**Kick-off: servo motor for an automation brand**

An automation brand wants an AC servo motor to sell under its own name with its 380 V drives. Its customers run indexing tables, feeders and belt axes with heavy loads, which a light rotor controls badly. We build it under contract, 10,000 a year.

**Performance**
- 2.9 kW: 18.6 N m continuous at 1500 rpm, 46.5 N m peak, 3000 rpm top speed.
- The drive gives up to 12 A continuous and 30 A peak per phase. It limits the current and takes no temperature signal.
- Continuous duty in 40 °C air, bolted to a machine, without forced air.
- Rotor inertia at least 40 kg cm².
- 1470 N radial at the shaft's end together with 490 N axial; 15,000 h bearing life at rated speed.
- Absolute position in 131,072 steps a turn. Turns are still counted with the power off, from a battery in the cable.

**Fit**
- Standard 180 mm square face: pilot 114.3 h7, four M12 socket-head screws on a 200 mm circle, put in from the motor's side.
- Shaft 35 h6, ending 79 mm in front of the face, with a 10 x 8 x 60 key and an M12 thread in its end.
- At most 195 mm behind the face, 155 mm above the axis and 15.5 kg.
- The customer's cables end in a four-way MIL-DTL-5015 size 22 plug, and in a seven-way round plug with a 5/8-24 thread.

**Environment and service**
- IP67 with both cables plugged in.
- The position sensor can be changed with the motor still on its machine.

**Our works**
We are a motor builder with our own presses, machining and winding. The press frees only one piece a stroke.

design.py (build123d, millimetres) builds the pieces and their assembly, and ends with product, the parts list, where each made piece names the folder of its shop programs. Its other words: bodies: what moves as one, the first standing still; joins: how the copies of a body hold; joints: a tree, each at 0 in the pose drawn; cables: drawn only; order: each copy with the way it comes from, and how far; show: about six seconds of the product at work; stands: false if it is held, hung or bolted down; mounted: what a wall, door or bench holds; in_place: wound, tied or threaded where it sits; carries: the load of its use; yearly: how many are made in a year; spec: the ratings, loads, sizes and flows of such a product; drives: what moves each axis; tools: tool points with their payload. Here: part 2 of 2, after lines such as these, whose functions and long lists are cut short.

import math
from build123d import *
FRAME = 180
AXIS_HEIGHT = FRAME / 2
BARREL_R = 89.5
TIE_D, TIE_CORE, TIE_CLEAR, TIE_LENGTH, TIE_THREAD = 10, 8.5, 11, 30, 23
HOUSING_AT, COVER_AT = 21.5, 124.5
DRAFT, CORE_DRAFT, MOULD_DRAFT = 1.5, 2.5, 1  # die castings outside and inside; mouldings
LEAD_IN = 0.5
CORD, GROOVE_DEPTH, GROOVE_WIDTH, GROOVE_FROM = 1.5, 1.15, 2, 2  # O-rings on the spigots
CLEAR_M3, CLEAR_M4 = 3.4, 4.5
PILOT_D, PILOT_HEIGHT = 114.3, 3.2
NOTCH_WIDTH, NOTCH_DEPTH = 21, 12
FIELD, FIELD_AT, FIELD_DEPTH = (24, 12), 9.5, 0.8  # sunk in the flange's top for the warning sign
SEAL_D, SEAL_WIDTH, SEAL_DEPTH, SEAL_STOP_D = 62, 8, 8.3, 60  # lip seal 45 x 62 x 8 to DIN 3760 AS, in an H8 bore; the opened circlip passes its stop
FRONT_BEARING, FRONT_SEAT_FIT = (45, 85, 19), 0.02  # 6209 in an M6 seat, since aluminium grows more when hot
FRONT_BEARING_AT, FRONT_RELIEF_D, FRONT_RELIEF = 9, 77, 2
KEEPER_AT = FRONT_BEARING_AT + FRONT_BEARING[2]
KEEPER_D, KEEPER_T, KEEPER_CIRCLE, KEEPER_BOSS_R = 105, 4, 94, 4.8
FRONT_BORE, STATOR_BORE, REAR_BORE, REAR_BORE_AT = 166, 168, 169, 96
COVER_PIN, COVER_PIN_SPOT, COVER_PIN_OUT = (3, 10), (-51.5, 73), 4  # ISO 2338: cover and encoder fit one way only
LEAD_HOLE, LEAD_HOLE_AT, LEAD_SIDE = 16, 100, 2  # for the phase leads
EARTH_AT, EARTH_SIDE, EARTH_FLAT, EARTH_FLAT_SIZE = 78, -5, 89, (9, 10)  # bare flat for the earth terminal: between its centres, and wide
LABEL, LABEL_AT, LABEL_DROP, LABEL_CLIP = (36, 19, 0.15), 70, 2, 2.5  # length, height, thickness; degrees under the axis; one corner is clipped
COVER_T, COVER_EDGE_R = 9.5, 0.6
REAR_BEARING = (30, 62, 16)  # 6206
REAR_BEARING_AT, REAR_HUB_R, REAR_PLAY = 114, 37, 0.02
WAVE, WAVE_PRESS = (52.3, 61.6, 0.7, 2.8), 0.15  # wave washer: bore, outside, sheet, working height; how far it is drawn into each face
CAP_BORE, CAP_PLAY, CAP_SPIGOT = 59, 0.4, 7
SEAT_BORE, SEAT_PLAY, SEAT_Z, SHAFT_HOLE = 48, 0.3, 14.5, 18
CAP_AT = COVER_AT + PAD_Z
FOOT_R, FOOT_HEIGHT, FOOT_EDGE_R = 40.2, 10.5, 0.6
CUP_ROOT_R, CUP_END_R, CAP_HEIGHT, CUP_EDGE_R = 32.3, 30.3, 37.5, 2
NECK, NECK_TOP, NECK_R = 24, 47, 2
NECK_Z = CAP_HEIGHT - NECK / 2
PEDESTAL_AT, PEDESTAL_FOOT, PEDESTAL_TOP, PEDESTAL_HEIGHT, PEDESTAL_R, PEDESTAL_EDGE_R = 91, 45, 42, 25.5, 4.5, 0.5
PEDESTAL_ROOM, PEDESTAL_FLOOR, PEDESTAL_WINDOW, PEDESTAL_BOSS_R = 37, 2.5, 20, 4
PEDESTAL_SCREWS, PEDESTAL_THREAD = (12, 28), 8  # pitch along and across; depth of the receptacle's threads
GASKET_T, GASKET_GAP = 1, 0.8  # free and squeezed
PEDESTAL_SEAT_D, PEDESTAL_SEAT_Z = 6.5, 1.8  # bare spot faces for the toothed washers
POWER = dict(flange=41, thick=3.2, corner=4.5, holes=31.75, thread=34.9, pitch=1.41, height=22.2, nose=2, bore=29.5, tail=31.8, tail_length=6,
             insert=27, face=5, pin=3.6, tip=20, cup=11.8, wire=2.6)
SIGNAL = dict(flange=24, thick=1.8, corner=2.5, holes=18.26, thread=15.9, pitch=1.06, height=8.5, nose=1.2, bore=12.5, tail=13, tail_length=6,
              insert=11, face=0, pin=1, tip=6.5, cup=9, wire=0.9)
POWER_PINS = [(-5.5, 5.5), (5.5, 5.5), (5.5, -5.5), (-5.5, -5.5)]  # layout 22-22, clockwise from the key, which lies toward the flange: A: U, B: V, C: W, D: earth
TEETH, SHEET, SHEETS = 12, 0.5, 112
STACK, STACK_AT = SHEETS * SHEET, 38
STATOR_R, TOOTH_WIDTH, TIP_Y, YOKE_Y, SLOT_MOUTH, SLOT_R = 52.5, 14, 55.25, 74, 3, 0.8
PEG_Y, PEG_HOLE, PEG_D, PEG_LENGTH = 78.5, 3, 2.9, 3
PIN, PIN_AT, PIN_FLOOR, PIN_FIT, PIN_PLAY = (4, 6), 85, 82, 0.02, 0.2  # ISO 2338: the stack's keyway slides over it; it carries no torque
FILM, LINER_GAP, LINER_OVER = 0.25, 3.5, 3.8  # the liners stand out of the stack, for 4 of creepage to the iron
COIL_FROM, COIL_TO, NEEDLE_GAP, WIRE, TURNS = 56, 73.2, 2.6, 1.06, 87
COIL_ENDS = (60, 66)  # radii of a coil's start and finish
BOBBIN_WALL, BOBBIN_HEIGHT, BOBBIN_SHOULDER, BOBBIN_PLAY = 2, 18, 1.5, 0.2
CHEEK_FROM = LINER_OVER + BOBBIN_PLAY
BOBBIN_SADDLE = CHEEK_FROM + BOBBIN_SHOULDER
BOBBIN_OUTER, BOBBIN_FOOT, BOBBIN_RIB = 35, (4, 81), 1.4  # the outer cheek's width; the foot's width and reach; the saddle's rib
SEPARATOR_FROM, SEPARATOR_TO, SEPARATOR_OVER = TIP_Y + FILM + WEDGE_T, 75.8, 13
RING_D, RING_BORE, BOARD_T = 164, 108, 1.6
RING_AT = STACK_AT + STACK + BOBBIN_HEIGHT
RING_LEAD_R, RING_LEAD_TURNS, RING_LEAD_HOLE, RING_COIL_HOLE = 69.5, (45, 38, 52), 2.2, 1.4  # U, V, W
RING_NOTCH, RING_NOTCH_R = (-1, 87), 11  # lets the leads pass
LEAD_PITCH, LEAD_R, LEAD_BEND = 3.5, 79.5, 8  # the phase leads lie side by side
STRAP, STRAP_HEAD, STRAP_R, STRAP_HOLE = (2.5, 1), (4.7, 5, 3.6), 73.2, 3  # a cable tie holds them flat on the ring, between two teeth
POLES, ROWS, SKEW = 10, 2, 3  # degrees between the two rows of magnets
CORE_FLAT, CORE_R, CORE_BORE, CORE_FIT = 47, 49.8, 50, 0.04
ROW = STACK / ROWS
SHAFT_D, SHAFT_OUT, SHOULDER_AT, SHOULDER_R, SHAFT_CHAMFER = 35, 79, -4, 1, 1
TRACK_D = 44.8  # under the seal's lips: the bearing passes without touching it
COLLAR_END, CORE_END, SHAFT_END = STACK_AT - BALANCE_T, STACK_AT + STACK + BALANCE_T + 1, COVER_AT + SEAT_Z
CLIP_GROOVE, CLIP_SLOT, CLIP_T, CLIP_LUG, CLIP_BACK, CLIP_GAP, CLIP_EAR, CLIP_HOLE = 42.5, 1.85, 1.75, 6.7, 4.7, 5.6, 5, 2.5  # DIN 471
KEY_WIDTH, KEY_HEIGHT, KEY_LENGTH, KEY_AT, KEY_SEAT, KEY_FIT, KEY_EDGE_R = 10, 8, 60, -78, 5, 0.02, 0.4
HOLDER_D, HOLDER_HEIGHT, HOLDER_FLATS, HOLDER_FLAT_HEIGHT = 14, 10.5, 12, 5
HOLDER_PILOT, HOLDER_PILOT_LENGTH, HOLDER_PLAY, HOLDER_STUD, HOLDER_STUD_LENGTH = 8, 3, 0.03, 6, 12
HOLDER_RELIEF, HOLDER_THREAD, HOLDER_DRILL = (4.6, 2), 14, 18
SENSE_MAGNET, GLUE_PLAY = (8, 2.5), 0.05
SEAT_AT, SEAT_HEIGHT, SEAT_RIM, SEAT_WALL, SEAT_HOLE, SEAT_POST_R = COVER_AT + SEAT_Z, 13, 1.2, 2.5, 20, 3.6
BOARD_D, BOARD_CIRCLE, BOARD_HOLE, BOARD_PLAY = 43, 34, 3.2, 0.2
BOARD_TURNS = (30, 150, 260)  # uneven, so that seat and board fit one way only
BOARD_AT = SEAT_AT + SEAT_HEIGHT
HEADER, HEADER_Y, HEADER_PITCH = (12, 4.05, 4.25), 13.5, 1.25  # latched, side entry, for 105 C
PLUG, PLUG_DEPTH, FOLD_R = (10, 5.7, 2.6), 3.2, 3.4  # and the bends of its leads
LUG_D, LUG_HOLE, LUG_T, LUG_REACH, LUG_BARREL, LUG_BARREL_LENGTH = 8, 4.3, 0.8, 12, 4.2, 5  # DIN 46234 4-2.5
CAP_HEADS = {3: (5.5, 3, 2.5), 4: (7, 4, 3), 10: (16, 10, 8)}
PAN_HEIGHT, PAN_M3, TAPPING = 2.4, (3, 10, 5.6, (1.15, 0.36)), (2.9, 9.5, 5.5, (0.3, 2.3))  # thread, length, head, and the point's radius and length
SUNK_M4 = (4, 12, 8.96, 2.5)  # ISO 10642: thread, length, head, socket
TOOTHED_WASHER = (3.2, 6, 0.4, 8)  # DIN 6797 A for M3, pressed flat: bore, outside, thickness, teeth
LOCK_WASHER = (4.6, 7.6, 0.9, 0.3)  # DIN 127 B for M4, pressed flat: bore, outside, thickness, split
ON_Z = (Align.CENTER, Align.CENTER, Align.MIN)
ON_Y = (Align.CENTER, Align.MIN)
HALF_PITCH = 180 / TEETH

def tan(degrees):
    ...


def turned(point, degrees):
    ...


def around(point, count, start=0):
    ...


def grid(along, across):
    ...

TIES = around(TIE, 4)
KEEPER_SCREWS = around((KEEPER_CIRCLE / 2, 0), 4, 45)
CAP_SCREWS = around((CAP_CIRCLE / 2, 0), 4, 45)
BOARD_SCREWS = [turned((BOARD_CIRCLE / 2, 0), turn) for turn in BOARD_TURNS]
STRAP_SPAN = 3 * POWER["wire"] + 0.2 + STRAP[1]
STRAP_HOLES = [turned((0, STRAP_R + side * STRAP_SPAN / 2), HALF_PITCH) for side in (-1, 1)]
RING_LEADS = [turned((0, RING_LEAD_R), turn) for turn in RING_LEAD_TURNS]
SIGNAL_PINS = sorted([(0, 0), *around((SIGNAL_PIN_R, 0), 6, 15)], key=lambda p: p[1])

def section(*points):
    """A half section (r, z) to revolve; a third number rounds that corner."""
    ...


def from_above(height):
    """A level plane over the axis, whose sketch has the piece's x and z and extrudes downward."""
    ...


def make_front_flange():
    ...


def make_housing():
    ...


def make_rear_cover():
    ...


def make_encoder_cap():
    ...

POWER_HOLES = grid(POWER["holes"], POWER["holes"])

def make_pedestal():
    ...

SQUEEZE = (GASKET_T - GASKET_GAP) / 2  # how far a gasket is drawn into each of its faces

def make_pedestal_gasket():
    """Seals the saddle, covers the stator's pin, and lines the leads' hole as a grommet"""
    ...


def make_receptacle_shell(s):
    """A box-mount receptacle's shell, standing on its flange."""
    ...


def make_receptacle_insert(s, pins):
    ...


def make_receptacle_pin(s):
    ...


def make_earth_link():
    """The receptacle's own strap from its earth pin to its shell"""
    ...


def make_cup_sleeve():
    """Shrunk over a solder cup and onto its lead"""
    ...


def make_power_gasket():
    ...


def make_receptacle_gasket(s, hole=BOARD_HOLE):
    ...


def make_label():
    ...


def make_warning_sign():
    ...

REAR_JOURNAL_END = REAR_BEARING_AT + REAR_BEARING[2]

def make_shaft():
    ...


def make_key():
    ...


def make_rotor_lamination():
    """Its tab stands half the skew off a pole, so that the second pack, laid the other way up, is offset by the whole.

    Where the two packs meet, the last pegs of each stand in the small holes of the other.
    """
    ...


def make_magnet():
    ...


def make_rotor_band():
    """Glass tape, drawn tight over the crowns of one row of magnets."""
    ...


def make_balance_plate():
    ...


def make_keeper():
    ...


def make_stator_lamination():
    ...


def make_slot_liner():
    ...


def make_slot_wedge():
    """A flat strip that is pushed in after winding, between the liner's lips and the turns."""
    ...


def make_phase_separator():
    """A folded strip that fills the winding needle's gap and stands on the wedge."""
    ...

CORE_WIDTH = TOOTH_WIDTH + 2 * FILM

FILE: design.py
def inner_cheek():
    """Its wings follow the tooth's tips, so that the wedges slide in over them."""
    knee = (TIP_Y - COIL_FROM * math.cos(math.radians(HALF_PITCH))) / math.sin(math.radians(HALF_PITCH))
    side = [(knee, COIL_FROM), *[turned((-LINER_GAP / 2, y), -HALF_PITCH) for y in (TIP_Y, TIP_Y - BOBBIN_WALL)],
            (knee - BOBBIN_WALL * tan(HALF_PITCH / 2), COIL_FROM - BOBBIN_WALL)]
    with BuildSketch() as cheek:
        Polygon(*side[::-1], *[(-x, y) for x, y in side], align=None)
        fillet(cheek.vertices(), 0.6)
    return cheek.sketch


def make_tooth_insulator():
    """Stands on a tooth's end: a saddle for the wire, two cheeks that reach over the liners' ends, and a foot with a peg in the yoke."""
    width, start, length = TOOTH_WIDTH - BOBBIN_PLAY, COIL_FROM - 1.5, COIL_TO - COIL_FROM + 2.5
    pocket = (width - 2 * BOBBIN_WALL - BOBBIN_RIB) / 2
    with BuildPart() as insulator:
        with BuildSketch(Plane.XY.offset(CHEEK_FROM)):
            with Locations((0, start)):
                Rectangle(width, length, align=ON_Y)
                RectangleRounded(BOBBIN_FOOT[0], BOBBIN_FOOT[1] - start, 1, align=ON_Y)
        extrude(amount=CHEEK_FROM, dir=(0, 0, -1), taper=MOULD_DRAFT)
        with BuildSketch(from_above(start + length)) as crown:
            Rectangle(width, BOBBIN_SADDLE, align=ON_Y)
            fillet(crown.vertices().group_by(Axis.Y)[-1], BOBBIN_SHOULDER)
            Rectangle(width, CHEEK_FROM, align=ON_Y, mode=Mode.SUBTRACT)
        extrude(amount=length)
        with BuildSketch(Plane.XY.offset(CHEEK_FROM)):
            add(inner_cheek())
            with Locations((0, COIL_TO)):
                RectangleRounded(BOBBIN_OUTER, BOBBIN_WALL, 0.6, align=ON_Y)
        extrude(amount=BOBBIN_HEIGHT - CHEEK_FROM, taper=MOULD_DRAFT * 0.6)
        with BuildSketch():  # the saddle is cored from below
            with Locations((0, start + length / 2)):
                with GridLocations(pocket + BOBBIN_RIB, 0, 2, 1):
                    RectangleRounded(pocket, length - 2 * BOBBIN_WALL, 1)
        extrude(amount=BOBBIN_SADDLE - BOBBIN_WALL, taper=MOULD_DRAFT, mode=Mode.SUBTRACT)
        with Locations((0, PEG_Y, -PEG_LENGTH)):
            Cone(PEG_D / 2 - PEG_LENGTH * tan(MOULD_DRAFT), PEG_D / 2, PEG_LENGTH, align=ON_Z)
    return insulator.part


def make_coil():
    """The turns round one tooth, with their start and finish."""
    length = STACK + 2 * BOBBIN_SADDLE
    with BuildPart() as coil:
        for y in (COIL_FROM, COIL_TO):
            build = y * tan(HALF_PITCH) - NEEDLE_GAP / 2 / math.cos(math.radians(HALF_PITCH)) - CORE_WIDTH / 2
            with BuildSketch(from_above(y)):
                with Locations((0, STACK / 2)):
                    RectangleRounded(CORE_WIDTH + 2 * build, length + 2 * build, BOBBIN_SHOULDER + build)
        loft(ruled=True)
        with BuildSketch(from_above(COIL_TO)):
            with Locations((0, STACK / 2)):
                RectangleRounded(CORE_WIDTH, length, BOBBIN_SHOULDER)
        extrude(amount=COIL_TO - COIL_FROM, mode=Mode.SUBTRACT)
        with Locations(*[(0, y, STACK + BOBBIN_SADDLE + WIRE) for y in COIL_ENDS]):
            Cylinder(WIRE / 2, BOBBIN_HEIGHT - BOBBIN_SADDLE - WIRE + BOARD_T + 1, align=ON_Z)
    return coil.part


def make_joining_ring():
    with BuildPart() as ring:
        with BuildSketch():
            Circle(RING_D / 2)
            Circle(RING_BORE / 2, mode=Mode.SUBTRACT)
            with Locations(RING_NOTCH):
                Circle(RING_NOTCH_R, mode=Mode.SUBTRACT)
            with Locations(*[p for y in COIL_ENDS for p in around((0, y), TEETH)]):
                Circle(RING_COIL_HOLE / 2, mode=Mode.SUBTRACT)
            with Locations(*RING_LEADS):
                Circle(RING_LEAD_HOLE / 2, mode=Mode.SUBTRACT)
            with Locations(*STRAP_HOLES):
                Circle(STRAP_HOLE / 2, mode=Mode.SUBTRACT)
        extrude(amount=BOARD_T)
    return ring.part


def make_lead_tie():
    """A cable tie through the ring's two holes and over the three leads; z = 0 is the ring's front."""
    (width, thick), high = STRAP, BOARD_T + POWER["wire"]
    with BuildPart() as tie:
        with BuildSketch(Plane.YZ):
            with Locations((0, high / 2)):
                RectangleRounded(STRAP_SPAN + thick, high + 2 * thick, thick + 0.1)
                RectangleRounded(STRAP_SPAN - thick, high, 0.1, mode=Mode.SUBTRACT)
        extrude(amount=width / 2, both=True)
        with BuildSketch(Plane.XY.offset(high)):
            RectangleRounded(*STRAP_HEAD[:2], thick)
        extrude(amount=STRAP_HEAD[2])
    return tie.part


# ---------------------------------------------------------------- encoder
HOLDER_PILOT_R = (HOLDER_PILOT - HOLDER_PLAY) / 2
HOLDER_PROFILE = [(HOLDER_STUD / 2 - 0.7, -HOLDER_STUD_LENGTH), (HOLDER_STUD / 2, 0.7 - HOLDER_STUD_LENGTH), (HOLDER_STUD / 2, -HOLDER_PILOT_LENGTH),
                  (HOLDER_PILOT_R - 0.3, -HOLDER_PILOT_LENGTH), (HOLDER_PILOT_R, 0.3 - HOLDER_PILOT_LENGTH), (HOLDER_PILOT_R, 0), (HOLDER_D / 2, 0),
                  (HOLDER_D / 2, HOLDER_HEIGHT - LEAD_IN), (HOLDER_D / 2 - LEAD_IN, HOLDER_HEIGHT)]
MAGNET_POCKET = [((SENSE_MAGNET[0] + GLUE_PLAY) / 2 + 0.3, HOLDER_HEIGHT), ((SENSE_MAGNET[0] + GLUE_PLAY) / 2, HOLDER_HEIGHT - 0.3),
                 ((SENSE_MAGNET[0] + GLUE_PLAY) / 2, HOLDER_HEIGHT - SENSE_MAGNET[1])]


def make_magnet_holder():
    floor, end = HOLDER_RELIEF[0] / 2, -HOLDER_PILOT_LENGTH
    with BuildPart() as holder:
        revolve(section((0, -HOLDER_STUD_LENGTH), *HOLDER_PROFILE, *MAGNET_POCKET, (0, MAGNET_POCKET[-1][1])), Axis.Z)
        revolve(section((floor, end), (HOLDER_D, end), (HOLDER_D, end - HOLDER_RELIEF[1]), (floor, end - HOLDER_RELIEF[1])), Axis.Z, mode=Mode.SUBTRACT)
        with BuildSketch(Plane.XY.offset(HOLDER_HEIGHT)):  # flats for a spanner
            with GridLocations(HOLDER_FLATS + HOLDER_D, 0, 2, 1):
                Rectangle(HOLDER_D, HOLDER_D)
        extrude(amount=-HOLDER_FLAT_HEIGHT, mode=Mode.SUBTRACT)
    return holder.part


def make_encoder_seat():
    outer, lean, top = (SEAT_BORE - SEAT_PLAY) / 2, tan(MOULD_DRAFT), SEAT_HEIGHT + SEAT_RIM
    rebate, inner = (BOARD_D + BOARD_PLAY) / 2, outer - SEAT_WALL - LEAD_IN
    with BuildPart() as seat:
        revolve(section((SEAT_HOLE / 2, 0), (outer - LEAD_IN, 0), (outer, LEAD_IN), (outer - (top - LEAD_IN) * lean, top), (rebate + 0.1, top), (rebate, SEAT_HEIGHT),
                        (inner, SEAT_HEIGHT), (inner - (SEAT_HEIGHT - SEAT_WALL) * lean, SEAT_WALL, 1), (SEAT_HOLE / 2 + 0.1, SEAT_WALL)), Axis.Z)
        with BuildSketch(Plane.XY.offset(1)):  # posts, which run into the wall
            with Locations(*[Rot(0, 0, turn) * Pos(BOARD_CIRCLE / 2 + 0.6, 0) for turn in BOARD_TURNS]):
                SlotCenterToCenter(1.2, 2 * SEAT_POST_R)
        extrude(amount=SEAT_HEIGHT - 1, taper=MOULD_DRAFT)
        with Locations(*BOARD_SCREWS):
            Cone(CLEAR_M3 / 2, CLEAR_M3 / 2 + SEAT_HEIGHT * lean * 0.6, SEAT_HEIGHT, align=ON_Z, mode=Mode.SUBTRACT)
    return seat.part


def make_encoder_board():
    with BuildPart() as board:
        Cylinder(BOARD_D / 2, BOARD_T, align=ON_Z)
        with Locations(*BOARD_SCREWS):
            Hole(BOARD_HOLE / 2)
    return board.part


PLUG_Z = (HEADER[2] - PLUG[2]) / 2


def make_header():
    with BuildPart() as header:  # its mouth faces +y; the groove keys the plug
        Box(*HEADER, align=(Align.CENTER, Align.MAX, Align.MIN))
        with Locations((0, 0, PLUG_Z)):
            Box(PLUG[0], PLUG_DEPTH, PLUG[2], align=(Align.CENTER, Align.MAX, Align.MIN), mode=Mode.SUBTRACT)
            Box(PLUG[0] / 3, PLUG_DEPTH, PLUG[2] + 0.4, align=(Align.CENTER, Align.MAX, Align.MIN), mode=Mode.SUBTRACT)
    return header.part


def make_plug():
    with BuildPart() as plug:
        Box(*PLUG, align=(Align.CENTER, Align.MIN, Align.MIN))
        Box(PLUG[0] / 3, PLUG[1], PLUG[2] + 0.4, align=(Align.CENTER, Align.MIN, Align.MIN))
    return plug.part


# ---------------------------------------------------------------- standard parts
def make_bearing_ring(size, outer):
    """One ring of a sealed ball bearing; the outer one carries the seals, which lie below its faces."""
    r, big, width = size[0] / 2, size[1] / 2, size[2]
    land, edge = (big - r) / 4.5, 1
    if outer:
        points = [(r + land + 0.2, 0.6), (big - land, 0.6), (big - land, 0), (big, 0, edge), (big, width, edge), (big - land, width),
                  (big - land, width - 0.6), (r + land + 0.2, width - 0.6)]
    else:
        points = [(r, 0, edge), (r + land, 0), (r + land, width), (r, width, edge)]
    with BuildPart() as ring:
        revolve(section(*points), Axis.Z)
    return ring.part


def make_shaft_seal():
    r, room = TRACK_D / 2, (SEAL_D - TRACK_D) / 2
    case = [(0.93, 0), (1, 0.1), (1, 0.9), (0.93, 1), (0.76, 1), (0.72, 0.95), (0.72, 0.28)]
    lip = [(0.3, 0.28), (0.25, 0.42), (0.3, 0.56), (0.4, 0.62), (0.4, 0.72), (0.3, 0.76), (0.36, 0.88), (0.3, 0.95), (0.23, 0.95), (0, 0.72), (0.205, 0.28)]
    lip += [(0.21, 0.18), (0, 0.1), (0, 0.04), (0.22, 0)]  # the dust lip
    with BuildPart() as seal:
        revolve(section(*[(r + a * room, b * SEAL_WIDTH) for a, b in case], *[(r + a * SEAL_WIDTH, b * SEAL_WIDTH) for a, b in lip]), Axis.Z)
    return seal.part


def make_circlip():
    inner, across = CLIP_GROOVE / 2, (CLIP_GAP + CLIP_EAR) / 2
    with BuildPart() as clip:
        with BuildSketch():
            with Locations((0, 0.2 * CLIP_BACK)):
                Circle(inner + 0.8 * CLIP_BACK)
            Rectangle(CLIP_GAP + 2 * CLIP_EAR, inner + CLIP_LUG, align=(Align.CENTER, Align.MAX))
            Circle(inner + CLIP_LUG, mode=Mode.INTERSECT)
            Circle(inner, mode=Mode.SUBTRACT)
            Rectangle(CLIP_GAP, inner + 2 * CLIP_LUG, align=(Align.CENTER, Align.MAX), mode=Mode.SUBTRACT)
            with Locations(*[(x, -inner - CLIP_LUG / 2) for x in (-across, across)]):
                Circle(CLIP_HOLE / 2, mode=Mode.SUBTRACT)
        extrude(amount=CLIP_T)
    return clip.part


def make_wave_washer():
    bore, outside, sheet, height = WAVE
    wave = (height - sheet) / 2 + WAVE_PRESS
    rims = [Edge.make_spline([(*turned((d / 2, 0), a), wave + wave * math.cos(math.radians(3 * a))) for a in range(0, 360, 10)], periodic=True) for d in (bore, outside)]
    with BuildPart() as washer:
        extrude(Face.make_surface_from_curves(*rims), amount=sheet, dir=(0, 0, 1))
    return washer.part


def make_o_ring(seat):
    """As it lies stretched in its groove."""
    with BuildPart() as ring:
        Torus((seat - CORD) / 2, CORD / 2)
    return ring.part


def make_sense_magnet():
    with BuildPart() as magnet:
        Cylinder(SENSE_MAGNET[0] / 2, SENSE_MAGNET[1], align=ON_Z)
        chamfer(magnet.edges().filter_by(GeomType.CIRCLE), 0.2)
    return magnet.part


def make_dowel_pin(d, length):
    with BuildPart() as pin:
        Cylinder(d / 2, length, align=ON_Z)
        chamfer(pin.edges().filter_by(GeomType.CIRCLE), d / 10)
    return pin.part


def make_earth_terminal():
    with BuildPart() as terminal:
        with BuildSketch():
            Circle(LUG_D / 2)
            Rectangle(LUG_REACH - LUG_BARREL_LENGTH + 1, LUG_BARREL - 1, align=(Align.MIN, Align.CENTER))
            Circle(LUG_HOLE / 2, mode=Mode.SUBTRACT)
        extrude(amount=LUG_T)
        with BuildSketch(Plane.YZ.offset(LUG_REACH)):
            with Locations((0, LUG_BARREL / 2 + 0.05)):
                Circle(LUG_BARREL / 2)
                Circle(POWER["wire"] / 2, mode=Mode.SUBTRACT)
        extrude(amount=-LUG_BARREL_LENGTH)
    return terminal.part


def make_cap_screw(d, length):
    head, height, socket = CAP_HEADS[d]
    with BuildPart() as screw:
        revolve(section((0, -length), (0.44 * d, -length), (d / 2, 0.06 * d - length), (d / 2, 0), (head / 2, 0), (head / 2, height, d / 10), (0, height)), Axis.Z)
        with BuildSketch(Plane.XY.offset(height)):
            RegularPolygon(socket / 2, 6, major_radius=False)
        extrude(amount=-0.55 * height, mode=Mode.SUBTRACT)
    return screw.part


def make_pan_screw(d, length, head, point):
    with BuildPart() as screw:
        revolve(section((0, -length), (point[0], -length), (d / 2, point[1] - length), (d / 2, 0), (head / 2, 0), (head / 2, PAN_HEIGHT, 1.2), (0, PAN_HEIGHT)), Axis.Z)
        with BuildSketch(Plane.XY.offset(PAN_HEIGHT)):
            Rectangle(2.8, 0.6)
            Rectangle(0.6, 2.8)
        extrude(amount=-PAN_HEIGHT / 2, mode=Mode.SUBTRACT)
    return screw.part


def make_sunk_screw(d, length, head, socket):
    with BuildPart() as screw:
        revolve(section((0, -length), (0.4 * d, -length), (d / 2, 0.1 * d - length), (d / 2, (d - head) / 2), (head / 2, 0), (0, 0)), Axis.Z)
        with BuildSketch():
            RegularPolygon(socket / 2, 6, major_radius=False)
        extrude(amount=-0.44 * d, mode=Mode.SUBTRACT)
    return screw.part


def make_toothed_washer():
    bore, outside, thick, teeth = TOOTHED_WASHER
    with BuildPart() as washer:
        with BuildSketch():
            Circle(outside / 2)
            Circle(bore / 2, mode=Mode.SUBTRACT)
            with PolarLocations(outside / 2, teeth):
                Rectangle((outside - bore) / 2, outside / teeth, mode=Mode.SUBTRACT)
        extrude(amount=thick)
    return washer.part


def make_lock_washer():
    bore, outside, thick, split = LOCK_WASHER
    with BuildPart() as washer:
        with BuildSketch():
            Circle(outside / 2)
            Circle(bore / 2, mode=Mode.SUBTRACT)
            Rectangle(split, outside, align=ON_Y, mode=Mode.SUBTRACT)
        extrude(amount=thick)
    return washer.part


# ---------------------------------------------------------------- places
def at(station, turn=0, spot=(0, 0), flip=False):
    """A place in the motor: so far behind the mounting face, turned about the axis, off it by spot; flip faces it forward."""
    axis = Location(Plane((station, 0, AXIS_HEIGHT), x_dir=(0, 1, 0), z_dir=(1, 0, 0)))
    return axis * Rot(0, 0, turn) * Pos(*spot) * Rot(0, 180 * flip, 0)


CROWN = AXIS_HEIGHT + BARREL_R
POWER_Z = CROWN + PEDESTAL_HEIGHT + GASKET_GAP
SIGNAL_AT, SIGNAL_Z = CAP_AT + NECK_Z, AXIS_HEIGHT + NECK_TOP + GASKET_GAP
EARTH_Z = AXIS_HEIGHT + EARTH_FLAT
PITCHES = [k * 360 / TEETH for k in range(TEETH)]
ROW_PLACES = [(STACK_AT, SKEW / 2), (STACK_AT + ROW, -SKEW / 2)]
MAGNET_PLACES = [(station, skew + k * 360 / POLES) for station, skew in ROW_PLACES for k in range(POLES)]
GROOVE_MIDDLE = GROOVE_FROM + GROOVE_WIDTH / 2
PLUG_AT, PLUG_END = BOARD_AT + BOARD_T + PLUG_Z, HEADER_Y - PLUG_DEPTH + PLUG[1]

if __name__ == "__main__":
    stator_sheet, rotor_sheet, liner, separator = make_stator_lamination(), make_rotor_lamination(), make_slot_liner(), make_phase_separator()
    insulator, coil, magnet, band, balance = make_tooth_insulator(), make_coil(), make_magnet(), make_rotor_band(), make_balance_plate()
    power_pin, signal_pin, wedge, sleeve, toothed_washer = make_receptacle_pin(POWER), make_receptacle_pin(SIGNAL), make_slot_wedge(), make_cup_sleeve(), make_toothed_washer()
    end_screw, keeper_screw, cap_screw = make_cap_screw(TIE_D, TIE_LENGTH), make_sunk_screw(*SUNK_M4), make_cap_screw(3, 16)
    board_screw, pedestal_screw, power_screw, signal_screw = make_cap_screw(3, 20), make_cap_screw(3, 8), make_pan_screw(*PAN_M3), make_pan_screw(*TAPPING)
    pedestal_place, power_place, signal_place = Pos(PEDESTAL_AT, 0, CROWN), Pos(PEDESTAL_AT, 0, POWER_Z), Pos(SIGNAL_AT, 0, SIGNAL_Z)
    earth_place = Pos(EARTH_AT, EARTH_SIDE, EARTH_Z)
    assembly = Compound(children=[
        at(0) * make_front_flange(),  # Front flange-1
        at(HOUSING_AT) * make_housing(),  # Housing-1
        at(COVER_AT) * make_rear_cover(),  # Rear cover-1
        at(COVER_AT + COVER_PIN_OUT - COVER_PIN[1], spot=COVER_PIN_SPOT) * make_dowel_pin(*COVER_PIN),  # Cover pin-1
        *[at(NOTCH_DEPTH, spot=p, flip=True) * end_screw for p in TIES],  # Front screw
        *[at(COVER_AT + COVER_T, spot=p) * end_screw for p in TIES],  # Rear screw
        at(HOUSING_AT + GROOVE_MIDDLE) * make_o_ring(FRONT_BORE),  # Front O-ring-1
        at(COVER_AT - GROOVE_MIDDLE) * make_o_ring(REAR_BORE),  # Rear O-ring-1
        at(LABEL_AT, 180 + LABEL_DROP) * make_label(),  # Rating label-1
        Pos(FIELD_AT, 0, FRAME - FIELD_DEPTH) * make_warning_sign(),  # Warning sign-1
        *[at(STACK_AT + k * SHEET) * stator_sheet for k in range(SHEETS)],  # Stator lamination
        *[at(STACK_AT - LINER_OVER, turn + HALF_PITCH) * liner for turn in PITCHES],  # Slot liner
        *[at(STACK_AT + STACK * rear, turn, flip=not rear) * insulator for rear in (0, 1) for turn in PITCHES],  # Tooth insulator
        *[at(STACK_AT, turn) * coil for turn in PITCHES],  # Coil
        *[at(STACK_AT + STACK / 2, turn + HALF_PITCH, (0, TIP_Y + FILM)) * Rot(-90, 0, 0) * wedge for turn in PITCHES],  # Slot wedge
        *[at(STACK_AT - SEPARATOR_OVER, turn + HALF_PITCH) * separator for turn in PITCHES],  # Phase separator
        at(RING_AT) * make_joining_ring(),  # Joining ring-1
        at(RING_AT, HALF_PITCH, (0, STRAP_R)) * make_lead_tie(),  # Lead tie-1
        Pos(PIN_AT, 0, AXIS_HEIGHT + PIN_FLOOR + PIN_PLAY) * make_dowel_pin(*PIN),  # Stator pin-1
        at(0) * make_shaft(),  # Shaft-1
        Pos(KEY_AT, 0, AXIS_HEIGHT + SHAFT_D / 2 - KEY_SEAT) * make_key(),  # Key-1
        *[at(STACK_AT + (k + (k >= SHEETS / 2)) * SHEET, flip=k >= SHEETS / 2) * rotor_sheet for k in range(SHEETS)],  # Rotor lamination
        *[at(station) * balance for station in (COLLAR_END, STACK_AT + STACK)],  # Balance plate
        *[at(station, turn, (0, CORE_FLAT)) * magnet for station, turn in MAGNET_PLACES],  # Magnet
        *[at(station, turn) * band for station, turn in ROW_PLACES],  # Rotor band
        at(FRONT_BEARING_AT) * make_bearing_ring(FRONT_BEARING, False),  # Front bearing inner ring-1
        at(FRONT_BEARING_AT) * make_bearing_ring(FRONT_BEARING, True),  # Front bearing outer ring-1
        at(REAR_BEARING_AT) * make_bearing_ring(REAR_BEARING, False),  # Rear bearing inner ring-1
        at(REAR_BEARING_AT) * make_bearing_ring(REAR_BEARING, True),  # Rear bearing outer ring-1
        at(FRONT_BEARING_AT - CLIP_T) * make_circlip(),  # Circlip-1
        at(KEEPER_AT) * make_keeper(),  # Bearing keeper-1
        *[at(KEEPER_AT + KEEPER_T, spot=p) * keeper_screw for p in KEEPER_SCREWS],  # Keeper screw
        at(SEAL_DEPTH - PILOT_HEIGHT, flip=True) * make_shaft_seal(),  # Shaft seal-1
        at(REAR_JOURNAL_END - WAVE_PRESS) * make_wave_washer(),  # Wave washer-1
        pedestal_place * make_pedestal(),  # Pedestal-1
        pedestal_place * make_pedestal_gasket(),  # Pedestal gasket-1
        *[pedestal_place * Pos(*p, PEDESTAL_SEAT_Z) * toothed_washer for p in grid(*PEDESTAL_SCREWS)],  # Pedestal washer
        *[pedestal_place * Pos(*p, PEDESTAL_SEAT_Z + TOOTHED_WASHER[2]) * pedestal_screw for p in grid(*PEDESTAL_SCREWS)],  # Pedestal screw
        earth_place * make_earth_terminal(),  # Earth terminal-1
        earth_place * Pos(0, 0, LUG_T) * make_lock_washer(),  # Earth washer-1
        earth_place * Pos(0, 0, LUG_T + LOCK_WASHER[2]) * make_cap_screw(4, 6),  # Earth screw-1
        power_place * Pos(0, 0, SQUEEZE - GASKET_T) * make_power_gasket(),  # Power gasket-1
        power_place * make_receptacle_shell(POWER),  # Power receptacle-1
        power_place * make_receptacle_insert(POWER, POWER_PINS),  # Power insert-1
        *[power_place * Pos(*p) * power_pin for p in POWER_PINS],  # Power pin
        power_place * Pos(*POWER_PINS[3], -POWER["tail_length"]) * Rot(0, 0, -135) * make_earth_link(),  # Power earth link-1
        *[power_place * Pos(*p, -POWER["tail_length"]) * sleeve for p in POWER_PINS[:3]],  # Cup sleeve
        *[power_place * Pos(*p, POWER["thick"]) * power_screw for p in POWER_HOLES],  # Power receptacle screw
        at(SHAFT_END) * make_magnet_holder(),  # Magnet holder-1
        at(SHAFT_END + HOLDER_HEIGHT - SENSE_MAGNET[1]) * make_sense_magnet(),  # Encoder magnet-1
        at(SEAT_AT) * make_encoder_seat(),  # Encoder seat-1
        at(BOARD_AT) * make_encoder_board(),  # Encoder board-1
        *[at(BOARD_AT + BOARD_T, spot=p) * board_screw for p in BOARD_SCREWS],  # Board screw
        at(BOARD_AT + BOARD_T, spot=(0, HEADER_Y)) * make_header(),  # Encoder header-1
        at(PLUG_AT, spot=(0, HEADER_Y - PLUG_DEPTH)) * make_plug(),  # Encoder plug-1
        at(CAP_AT + GROOVE_MIDDLE) * make_o_ring(CAP_BORE),  # Cap O-ring-1
        at(CAP_AT) * make_encoder_cap(),  # Encoder cap-1
        *[at(CAP_AT + FOOT_HEIGHT, spot=p) * cap_screw for p in CAP_SCREWS],  # Cap screw
        signal_place * Pos(0, 0, SQUEEZE - GASKET_T) * make_receptacle_gasket(SIGNAL),  # Encoder gasket-1
        signal_place * make_receptacle_shell(SIGNAL),  # Encoder receptacle-1
        signal_place * make_receptacle_insert(SIGNAL, SIGNAL_PINS),  # Encoder insert-1
        *[signal_place * Pos(*p) * signal_pin for p in SIGNAL_PINS],  # Encoder pin
        *[signal_place * Pos(*p, SIGNAL["thick"]) * signal_screw for p in grid(SIGNAL["holes"], SIGNAL["holes"])],  # Encoder receptacle screw
    ])


# ---------------------------------------------------------------- the product
def copies(name, count):
    return [f"{name}-{k + 1}" for k in range(count)]


def world(station, spot):
    return [station, spot[0], AXIS_HEIGHT + spot[1]]


def made(folder, material, finish, **more):
    return {"folder": folder, "material": material, "finish": finish, **more}


def bought(name, material, finish, grams, **more):
    return {"bought": name, "material": material, "finish": finish, "grams": grams, **more}


def lead(d, finish, *points):
    return {"d": d, "finish": finish, "through": [["frame", list(place), list(way)] for place, way in points]}


BLACK, MATT, SCREW_BLACK = "#121216 paint", "#26262c plastic", "blackened steel"
POWER_UNIT = "box mount receptacle, shell 22, layout 22-22P, 4 pins, pin D bonded to the shell as protective earth, 500 V 46 A, IP67"
SIGNAL_UNIT = "flange receptacle with 5/8-24 coupling thread, 7 pins, 50 V 3 A, IP67"
FRONT_UNIT, REAR_UNIT = "ball bearing 6209-2RS C3, 45 x 85 x 19", "ball bearing 6206-2RS C3, 30 x 62 x 16"
STATOR_SHEETS, ROTOR_SHEETS = copies("Stator lamination", SHEETS), copies("Rotor lamination", SHEETS)
ROTOR_PACKS = [ROTOR_SHEETS[:SHEETS // ROWS], ROTOR_SHEETS[SHEETS // ROWS:]]
LINERS, WEDGES, SEPARATORS, COILS = copies("Slot liner", TEETH), copies("Slot wedge", TEETH), copies("Phase separator", TEETH), copies("Coil", TEETH)
INSULATORS, MAGNETS = copies("Tooth insulator", 2 * TEETH), copies("Magnet", ROWS * POLES)
POWER_PARTS = ["Power receptacle-1", "Power insert-1", "Power earth link-1", *copies("Power pin", len(POWER_PINS))]

SIGNAL_PARTS = ["Encoder receptacle-1", "Encoder insert-1", *copies("Encoder pin", len(SIGNAL_PINS))]
FORWARD, BACK, UP, DOWN = [-1, 0, 0], [1, 0, 0], [0, 0, 1], [0, 0, -1]


def put(names, way, travel):
    return {"put": [names] if isinstance(names, str) else names, "from": way, "travel": travel}


def stacked(sheets):
    """A pack is counted off and pressed together on a mandrel, and from then on is handled as one."""
    return [{"put": sheets[:1]}, *[put(sheet, BACK, 5) for sheet in sheets[1:]]]


# The earth lead has slack, so that its screw is reached under the lifted receptacle; so have the encoder's, for unplugging
CUPS = [(PEDESTAL_AT + along, across, POWER_Z - POWER["cup"]) for along, across in POWER_PINS]
RING_BACK, SLANT, RIGHT = RING_AT + BOARD_T, [0.7, 0, -0.7], [0, 1, 0]


def phase_lead(k, colour):
    """2.5 mm2 in ETFE: from its cup through the grommet and the ring's notch, then flat on the ring, under the tie, to its eyelet."""
    step, flat = 1 - sorted(RING_LEAD_TURNS).index(RING_LEAD_TURNS[k]), RING_BACK + POWER["wire"] / 2  # the farthest eyelet takes the outer lane
    lane, r = step * LEAD_PITCH, STRAP_R - step * (POWER["wire"] + 0.1)

    def on_ring(radius, turn, inward=0):
        return world(flat, turned((0, radius), turn)), [0, *turned((-1, 0), turn + inward)]

    return lead(POWER["wire"], f"{colour} plastic", (CUPS[k], [0.1, 0, -1]),
                (world(LEAD_HOLE_AT - 2.6, (LEAD_SIDE + 0.9 * lane, BARREL_R)), SLANT if CUPS[k][0] < PEDESTAL_AT else [0.3, 0, -0.95]),
                (world(RING_AT, (lane, LEAD_R - step / 2)), [1, -0.7, -0.1]),
                (world(flat + 1.6 + 0.6 * step, (0.8 * lane - 8.5, STRAP_R + 2.5 - lane / 2)), [0, -1, -0.5]),
                on_ring(r, HALF_PITCH), on_ring(r, 2 * HALF_PITCH), on_ring(RING_LEAD_R, RING_LEAD_TURNS[k], 22 - 8 * step))


def earth_lead():
    """Once round the inside of the pedestal, above its screws."""
    swing, high, low = PEDESTAL_ROOM / 2 - 5, CUPS[3][2] - LEAD_BEND + 0.5, EARTH_Z + LUG_BARREL / 2
    return lead(POWER["wire"], "green plastic", (CUPS[3], (-0.4, 0, -1)), ((PEDESTAL_AT - swing + 2, LEAD_BEND / 2, high), RIGHT),
                ((PEDESTAL_AT, swing, high + 2), BACK), ((PEDESTAL_AT + swing + 1, EARTH_SIDE + LEAD_BEND, low + 4), (0, -1, -0.25)),
                ((PEDESTAL_AT + swing + 1 - LEAD_BEND, EARTH_SIDE, low + 1.8), (-1, 0, -0.2)), ((EARTH_AT + LUG_REACH, EARTH_SIDE, low), (-1, 0, -0.2)))


def signal_lead(k, colour):
    """From way k + 1 of the plug, whose way 1 lies toward +y, in two folds behind the board, and up the neck."""
    lane, x, (along, across) = (3 - k) * HEADER_PITCH, PLUG_AT + PLUG[2] / 2, SIGNAL_PINS[-1 - k]
    folds = [(0, PLUG_END, UP), (1, PLUG_END + FOLD_R, BACK), (2, PLUG_END, DOWN), (2, -PLUG_END, DOWN), (3, -PLUG_END - FOLD_R, BACK), (4, -PLUG_END, UP), (4, PLUG_END, UP)]
    return lead(SIGNAL["wire"], f"{colour} plastic", *[(world(x + n * FOLD_R, (lane, height)), way) for n, height, way in folds],
                ((SIGNAL_AT + along, across, SIGNAL_Z - SIGNAL["cup"]), UP))


POWER_LEADS = [*[phase_lead(k, colour) for k, colour in enumerate(("red", "white", "black"))], earth_lead()]
SIGNAL_COLOURS = ["red", "black", "blue", "violet", "brown", "white", "grey"]  # ways 1 to 7: 5 V, 0 V, data +, data -, battery +, battery -, shield
SIGNAL_LEADS = [signal_lead(k, colour) for k, colour in enumerate(SIGNAL_COLOURS)]

product = {
    "name": "AC servo motor, 180 mm frame, 2.9 kW, 17-bit absolute encoder",
    "yearly": 10000,
    "pieces": {
        "Front flange": made("front_flange", "aluminium A380", BLACK),
        "Housing": made("housing", "aluminium 6063-T6", BLACK),
        "Rear cover": made("rear_cover", "aluminium A380", BLACK),
        "Pedestal": made("pedestal", "aluminium A380", "#222228 paint"),
        "Pedestal gasket": made("pedestal_gasket", "rubber NBR", "black rubber"),
        "Power gasket": made("power_gasket", "rubber NBR", "black rubber"),
        "Encoder cap": made("encoder_cap", "PA6-GF30", MATT),
        "Stator lamination": made("stator_lamination", "electrical steel M400-50A", "grey steel"),
        "Slot liner": made("slot_liner", "PET", "#efe8d0 plastic", flexible=True),
        "Slot wedge": made("slot_wedge", "PET", "#efe8d0 plastic", flexible=True),
        "Phase separator": made("phase_separator", "PET", "#efe8d0 plastic", flexible=True),
        "Tooth insulator": made("tooth_insulator", "PBT-GF30 V0", "black plastic"),
        "Joining ring": made("joining_ring", "FR4", "green plastic"),
        "Shaft": made("shaft", "steel C45", "bright steel"),
        "Key": made("key", "steel C45", "bright steel"),
        "Rotor lamination": made("rotor_lamination", "electrical steel M400-50A", "grey steel"),
        "Balance plate": made("balance_plate", "aluminium 5052-H32", "aluminium"),
        "Bearing keeper": made("bearing_keeper", "structural steel S355", "zinc steel"),
        "Magnet holder": made("magnet_holder", "brass C360", "brass", threads=[
            {"male": True, "d": HOLDER_STUD, "pitch": 1, "from": [0, 0, -HOLDER_PILOT_LENGTH - HOLDER_RELIEF[1]], "to": [0, 0, -HOLDER_STUD_LENGTH]}]),
        "Encoder seat": made("encoder_seat", "bakelite", "#4a2a18 plastic"),
        "Encoder board": made("encoder_board", "FR4", "green plastic"),
        "Coil": bought(f"enamelled copper winding wire {WIRE} mm, class F, {TURNS} turns", "copper", "copper", 130),
        "Magnet": bought("sintered NdFeB N42SH loaf magnet 27 x 28 x 4.5, nickel plated", "NdFeB", "nickel", 20),
        "Rotor band": bought("resin-impregnated glass banding tape 0.25", "glass fibre tape", "#d9c98a plastic", 4),
        "Front bearing inner ring": bought(FRONT_UNIT, "bearing steel 100Cr6", "bright steel", 110),
        "Front bearing outer ring": bought(FRONT_UNIT, "bearing steel 100Cr6", "bright steel", 310),
        "Rear bearing inner ring": bought(REAR_UNIT, "bearing steel 100Cr6", "bright steel", 50),
        "Rear bearing outer ring": bought(REAR_UNIT, "bearing steel 100Cr6", "bright steel", 150),
        "Circlip": bought("shaft circlip DIN 471 45 x 1.75, groove 42.5 x 1.85", "spring steel", "blackened spring steel", 7.2),
        "Wave washer": bought("wave spring washer for bearing 6206, 61.6 x 52.3 x 0.7, free height 4.5, 120 N at 2.8", "spring steel", "bright steel", 4.6, flexible=True),
        "Shaft seal": bought("rotary shaft seal 45 x 62 x 8, type AS, fkm, stainless garter spring", "rubber FKM", "black rubber", 25),
        "Front O-ring": {"bought": "ORING 160x1.5"},  # both are stretched by 2.3 %
        "Rear O-ring": {"bought": "ORING 163x1.5"},
        "Cap O-ring": {"bought": "ORING 56x1.5"},
        "Encoder magnet": bought("NdFeB N35SH disc 8 x 2.5, magnetised across its diameter, nickel plated", "NdFeB", "nickel", 0.9),
        "Encoder header": bought("latched wire-to-board header, 1.25 pitch, side entry, 7 ways, 50 V 1 A, 105 C", "PA6-GF30 V0", "#eee6d2 plastic", 0.3),
        "Encoder plug": bought("plug of the latched 1.25 pitch header, 7 ways, 50 V 1 A, 105 C", "PBT-GF30 V0", "white plastic", 0.2),
        "Power receptacle": bought(POWER_UNIT, "aluminium", BLACK, 26),
        "Power insert": bought(POWER_UNIT, "bakelite", "black plastic", 9),
        "Power pin": bought(POWER_UNIT, "brass", "silver", 2.5),
        "Power earth link": bought(POWER_UNIT, "brass", "silver", 0.2),
        "Cup sleeve": bought("heat-shrink sleeve 4.8/2.4 x 8, polyolefin, 600 V, 135 C", "polyolefin", "black plastic", 0.04),
        "Lead tie": bought("cable tie 2.5 x 100, heat-stabilised PA46, 150 C, 80 N", "PA46", "natural white nylon", 0.3, flexible=True),
        "Encoder receptacle": bought(SIGNAL_UNIT, "aluminium", BLACK, 4),
        "Encoder insert": bought(SIGNAL_UNIT, "bakelite", "black plastic", 0.8),
        "Encoder pin": bought(SIGNAL_UNIT, "brass", "silver", 0.1),
        "Encoder gasket": bought("flange gasket of the 7-pin receptacle, 1 thick", "rubber NBR", "black rubber", 0.5),
        "Earth terminal": bought("crimp ring terminal DIN 46234 4-2.5", "copper, tinned", "tin", 0.7),
        "Stator pin": {"bought": "ISO2338 4x6"},
        "Cover pin": {"bought": "ISO2338 3x10"},
        "Pedestal washer": bought("toothed lock washer M3, DIN 6797 A, 3.2 x 6 x 0.4", "zinc steel", "zinc steel", 0.05),
        "Earth washer": bought("spring lock washer M4, DIN 127 B, 4.1 x 7.6 x 0.9", "zinc steel", "zinc steel", 0.2),
        "Earth screw": {"bought": "ISO4762 M4x6"},
        "Rating label": bought("self-adhesive polyester label 36 x 19", "PET", "#4a4f58 plastic", 0.1),
        "Warning sign": bought("self-adhesive polyester label 22 x 10 with the hot-surface sign, ISO 7010 W017", "PET", "#f5c400 plastic", 0.05),
        # the M3 and M4 screws, apart from the earth screw and the pedestal's, go in with thread locker
        "Front screw": {"bought": "ISO4762 M10x30", "finish": SCREW_BLACK},
        "Rear screw": {"bought": "ISO4762 M10x30", "finish": SCREW_BLACK},
        "Keeper screw": {"bought": "ISO10642 M4x12", "finish": SCREW_BLACK},
        "Cap screw": {"bought": "ISO4762 M3x16", "finish": SCREW_BLACK},
        "Board screw": {"bought": "ISO4762 M3x20"},
        "Pedestal screw": {"bought": "ISO4762 M3x8"},
        "Power receptacle screw": {"bought": "ISO7045 M3x10", "finish": SCREW_BLACK},
        "Encoder receptacle screw": {"bought": "TAPPING 2.9x9.5", "finish": SCREW_BLACK},
    },
    "bodies": {
        "frame": ["Housing-1"],
        "rotor": ["Shaft-1", "Key-1", *ROTOR_SHEETS, *MAGNETS, *copies("Balance plate", 2), *copies("Rotor band", ROWS), "Circlip-1",
                  "Front bearing inner ring-1", "Rear bearing inner ring-1", "Magnet holder-1", "Encoder magnet-1"],
    },
    "joins": [
        *[[sheet, "Housing-1", "press"] for sheet in STATOR_SHEETS],  # the housing is shrunk onto the stack
        *[[a, b, "press"] for pack in (STATOR_SHEETS, *ROTOR_PACKS) for a, b in zip(pack, pack[1:])],  # the sheets' pegs
        *[[liner, coil, "glue"] for liner, coil in zip(LINERS, COILS)],  # the wound stator is dipped in varnish and baked
        *[[wedge, liner, "glue"] for wedge, liner in zip(WEDGES, LINERS)],
        *[[separator, coil, "glue"] for separator, coil in zip(SEPARATORS, COILS)],
        *[[insulator, coil, "glue"] for insulator, coil in zip(INSULATORS, 2 * COILS)],
        *[[insulator, STATOR_SHEETS[-(k >= TEETH)], "glue"] for k, insulator in enumerate(INSULATORS)],
        *[[coil, "Joining ring-1", "solder"] for coil in COILS],
        *[[piece, "Shaft-1", "press"] for piece in (*ROTOR_SHEETS, *copies("Balance plate", 2), "Front bearing inner ring-1", "Rear bearing inner ring-1", "Key-1")],
        *[[f"Balance plate-{k + 1}", ROTOR_SHEETS[-k], "glue"] for k in range(2)],
        *[[magnet, ROTOR_SHEETS[(2 * (k // POLES) + 1) * SHEETS // 4], "glue"] for k, magnet in enumerate(MAGNETS)],
        *[[magnet, f"Rotor band-{k // POLES + 1}", "glue"] for k, magnet in enumerate(MAGNETS)],
        *[[pin, "Housing-1", "press"] for pin in ("Stator pin-1", "Cover pin-1")],
        ["Front bearing outer ring-1", "Front flange-1", "press"],
        *[[f"Cup sleeve-{k + 1}", f"Power pin-{k + 1}", "press"] for k in range(3)],  # shrunk on
        ["Lead tie-1", "Joining ring-1", "tie"],
        ["Circlip-1", "Shaft-1", "snap"],
        ["Shaft seal-1", "Front flange-1", "press"],
        ["Magnet holder-1", "Shaft-1", "glue"],  # thread locker, since the motor reverses
        ["Encoder magnet-1", "Magnet holder-1", "glue"],
        ["Encoder header-1", "Encoder board-1", "solder"],
        ["Encoder plug-1", "Encoder header-1", "press"],  # it is pushed in and held by a latch
        ["Rating label-1", "Housing-1", "glue"],
        ["Warning sign-1", "Front flange-1", "glue"],
    ],
    "joints": [{"name": "shaft", "type": "hinge", "on": "frame", "moves": "rotor", "at": world(0, (0, 0)), "axis": BACK}],
    "drives": [{"joint": "shaft", "by": ["Coil-1", "Magnet-1"], "rated": 18.6, "peak": 46.5, "speed": 3000 * 6, "brake": False}],
    "tools": [{"on": "Shaft-1", "at": world(-SHAFT_OUT, (0, 0)), "payload_kg": 150}],
    "carries": [{"on": ["Shaft-1"], "newtons": 1470}],
    # Rails, all from the separate servo drive, which limits the current; the fuses and the emergency stop's contactor stand ahead of that drive:
    #   three-phase 380 V PWM, 10.26 A rated and 25.81 A peak: pins A, B, C, 2.5 mm2 leads, joining ring, twelve coils in star
    #   protective earth: pin D, its link to the receptacle's shell, 2.5 mm2 lead, ring terminal under its own locked screw in the housing;
    #     the pedestal bears on the housing with bare rim and pads, under four toothed washers; flange and cover bear on it with bare turned faces
    #   5 V, 0.15 A, and 3.6 V from the battery in the cable: encoder receptacle, plug, encoder board; the angle returns on the RS485 pair
    "cables": POWER_LEADS + SIGNAL_LEADS,
    "order": [
        {"group": "stator", "steps": [
            *stacked(STATOR_SHEETS),
            put(LINERS, BACK, 70),
            put(INSULATORS[:TEETH], FORWARD, 10),
            put(INSULATORS[TEETH:], BACK, 10),
            {"put": COILS, "in_place": "wound"},
            put(WEDGES, BACK, 85),
            put(SEPARATORS, BACK, 95),
            put("Joining ring-1", BACK, 10)]},
        *[{"group": f"pack {k + 1}", "steps": stacked(pack)} for k, pack in enumerate(ROTOR_PACKS)],
        {"group": "flange", "steps": [
            {"put": ["Front flange-1"]},
            put(["Front bearing inner ring-1", "Front bearing outer ring-1"], BACK, 25),
            put("Bearing keeper-1", BACK, 10),
            put(copies("Keeper screw", 4), BACK, 15),
            put("Front O-ring-1", BACK, 15)]},
        {"group": "rotor", "steps": [
            {"put": ["Shaft-1"]},
            put("Balance plate-1", BACK, 110),
            put("@pack 1", BACK, 110),
            put("@pack 2", BACK, 80),
            put("Balance plate-2", BACK, 50),
            *[put(magnet, [0, *turned((0, 1), turn)], 10) for magnet, (station, turn) in zip(MAGNETS, MAGNET_PLACES)],
            *[{"put": [band], "in_place": "wound"} for band in copies("Rotor band", ROWS)],
            put(["Rear bearing inner ring-1", "Rear bearing outer ring-1"], BACK, 30),
            put("@flange", FORWARD, 115),  # pressed by a sleeve on the inner ring, through the seal's bore
            put("Circlip-1", FORWARD, 90),
            put("Shaft seal-1", FORWARD, 90)]},  # its sprung lip faces the wet side; greased, over a sleeve that covers keyway and shoulder
        {"group": "cover", "steps": [{"put": ["Rear cover-1"]}, put("Wave washer-1", FORWARD, 25), put("Rear O-ring-1", FORWARD, 15), put("Cap O-ring-1", BACK, 10)]},
        {"group": "power", "steps": [{"put": POWER_PARTS}, put(copies("Cup sleeve", 3), DOWN, 10)]},  # with its leads soldered in
        {"put": ["Housing-1"]},
        put("Stator pin-1", UP, 10),
        put("Cover pin-1", BACK, 10),
        put("@stator", BACK, 110),
        put("Pedestal gasket-1", UP, 15),
        put("Pedestal-1", UP, 15),
        put(copies("Pedestal washer", 4), UP, 30),
        put(copies("Pedestal screw", 4), UP, 35),
        put("Power gasket-1", UP, 10),
        put("Earth terminal-1", UP, 35),
        put("Earth washer-1", UP, 35),
        put("Earth screw-1", UP, 35),
        put("@power", UP, 20),
        put(copies("Power receptacle screw", 4), UP, 35),
        {"put": ["Lead tie-1"], "in_place": "tied"},  # the phase leads are drawn through, soldered into the ring and tied while the housing is still open
        put("@rotor", FORWARD, 125),
        put(copies("Front screw", 4), FORWARD, 45),
        put("@cover", BACK, 30),
        put(copies("Rear screw", 4), BACK, 35),
        put("Magnet holder-1", BACK, 20),
        put("Encoder magnet-1", BACK, 10),
        put("Encoder seat-1", BACK, 15),
        {"group": "board", "steps": [{"put": ["Encoder board-1"]}, put("Encoder header-1", BACK, 10)]},
        put("@board", BACK, 10),
        put(copies("Board screw", 3), BACK, 25),
        {"group": "cap", "steps": [{"put": ["Encoder cap-1"]}, put("Encoder gasket-1", UP, 10), put(SIGNAL_PARTS, UP, 15), put(copies("Encoder receptacle screw", 4), UP, 20)]},
        put("Encoder plug-1", UP, 10),
        put("@cap", BACK, 25),
        put(copies("Cap screw", 4), BACK, 45),
        put("Key-1", UP, 10),
        put("Rating label-1", [0, -1, 0], 10),
        put("Warning sign-1", UP, 10),
    ],
    "show": [{"move": {"shaft": 90}, "seconds": 0.8}, {"move": {"shaft": 180}, "seconds": 0.8}, {"move": {"shaft": -180}, "seconds": 1.4},
             {"move": {"shaft": 1080}, "seconds": 3, "steady": True}],
    "stands": False,
    "mounted": ["Front flange-1"],
    "spec": {
        "size": [SHAFT_OUT + CAP_AT + CAP_HEIGHT, FRAME, POWER_Z + POWER["height"]],
        "grams": 13900,
        "volts": 380, "watts": 2900, "ip": 67,
        "mates": [["Front flange-1", "PCD 200"], ["Shaft-1", "M12"]],
        "loads": [{"on": "Shaft-1", "newtons": 1470, "way": DOWN, "at": world(-SHAFT_OUT, (0, 0))}, {"on": "Shaft-1", "newtons": 490, "way": BACK},
                  {"joint": "shaft", "newton_metres": 46.5}],
    },
}
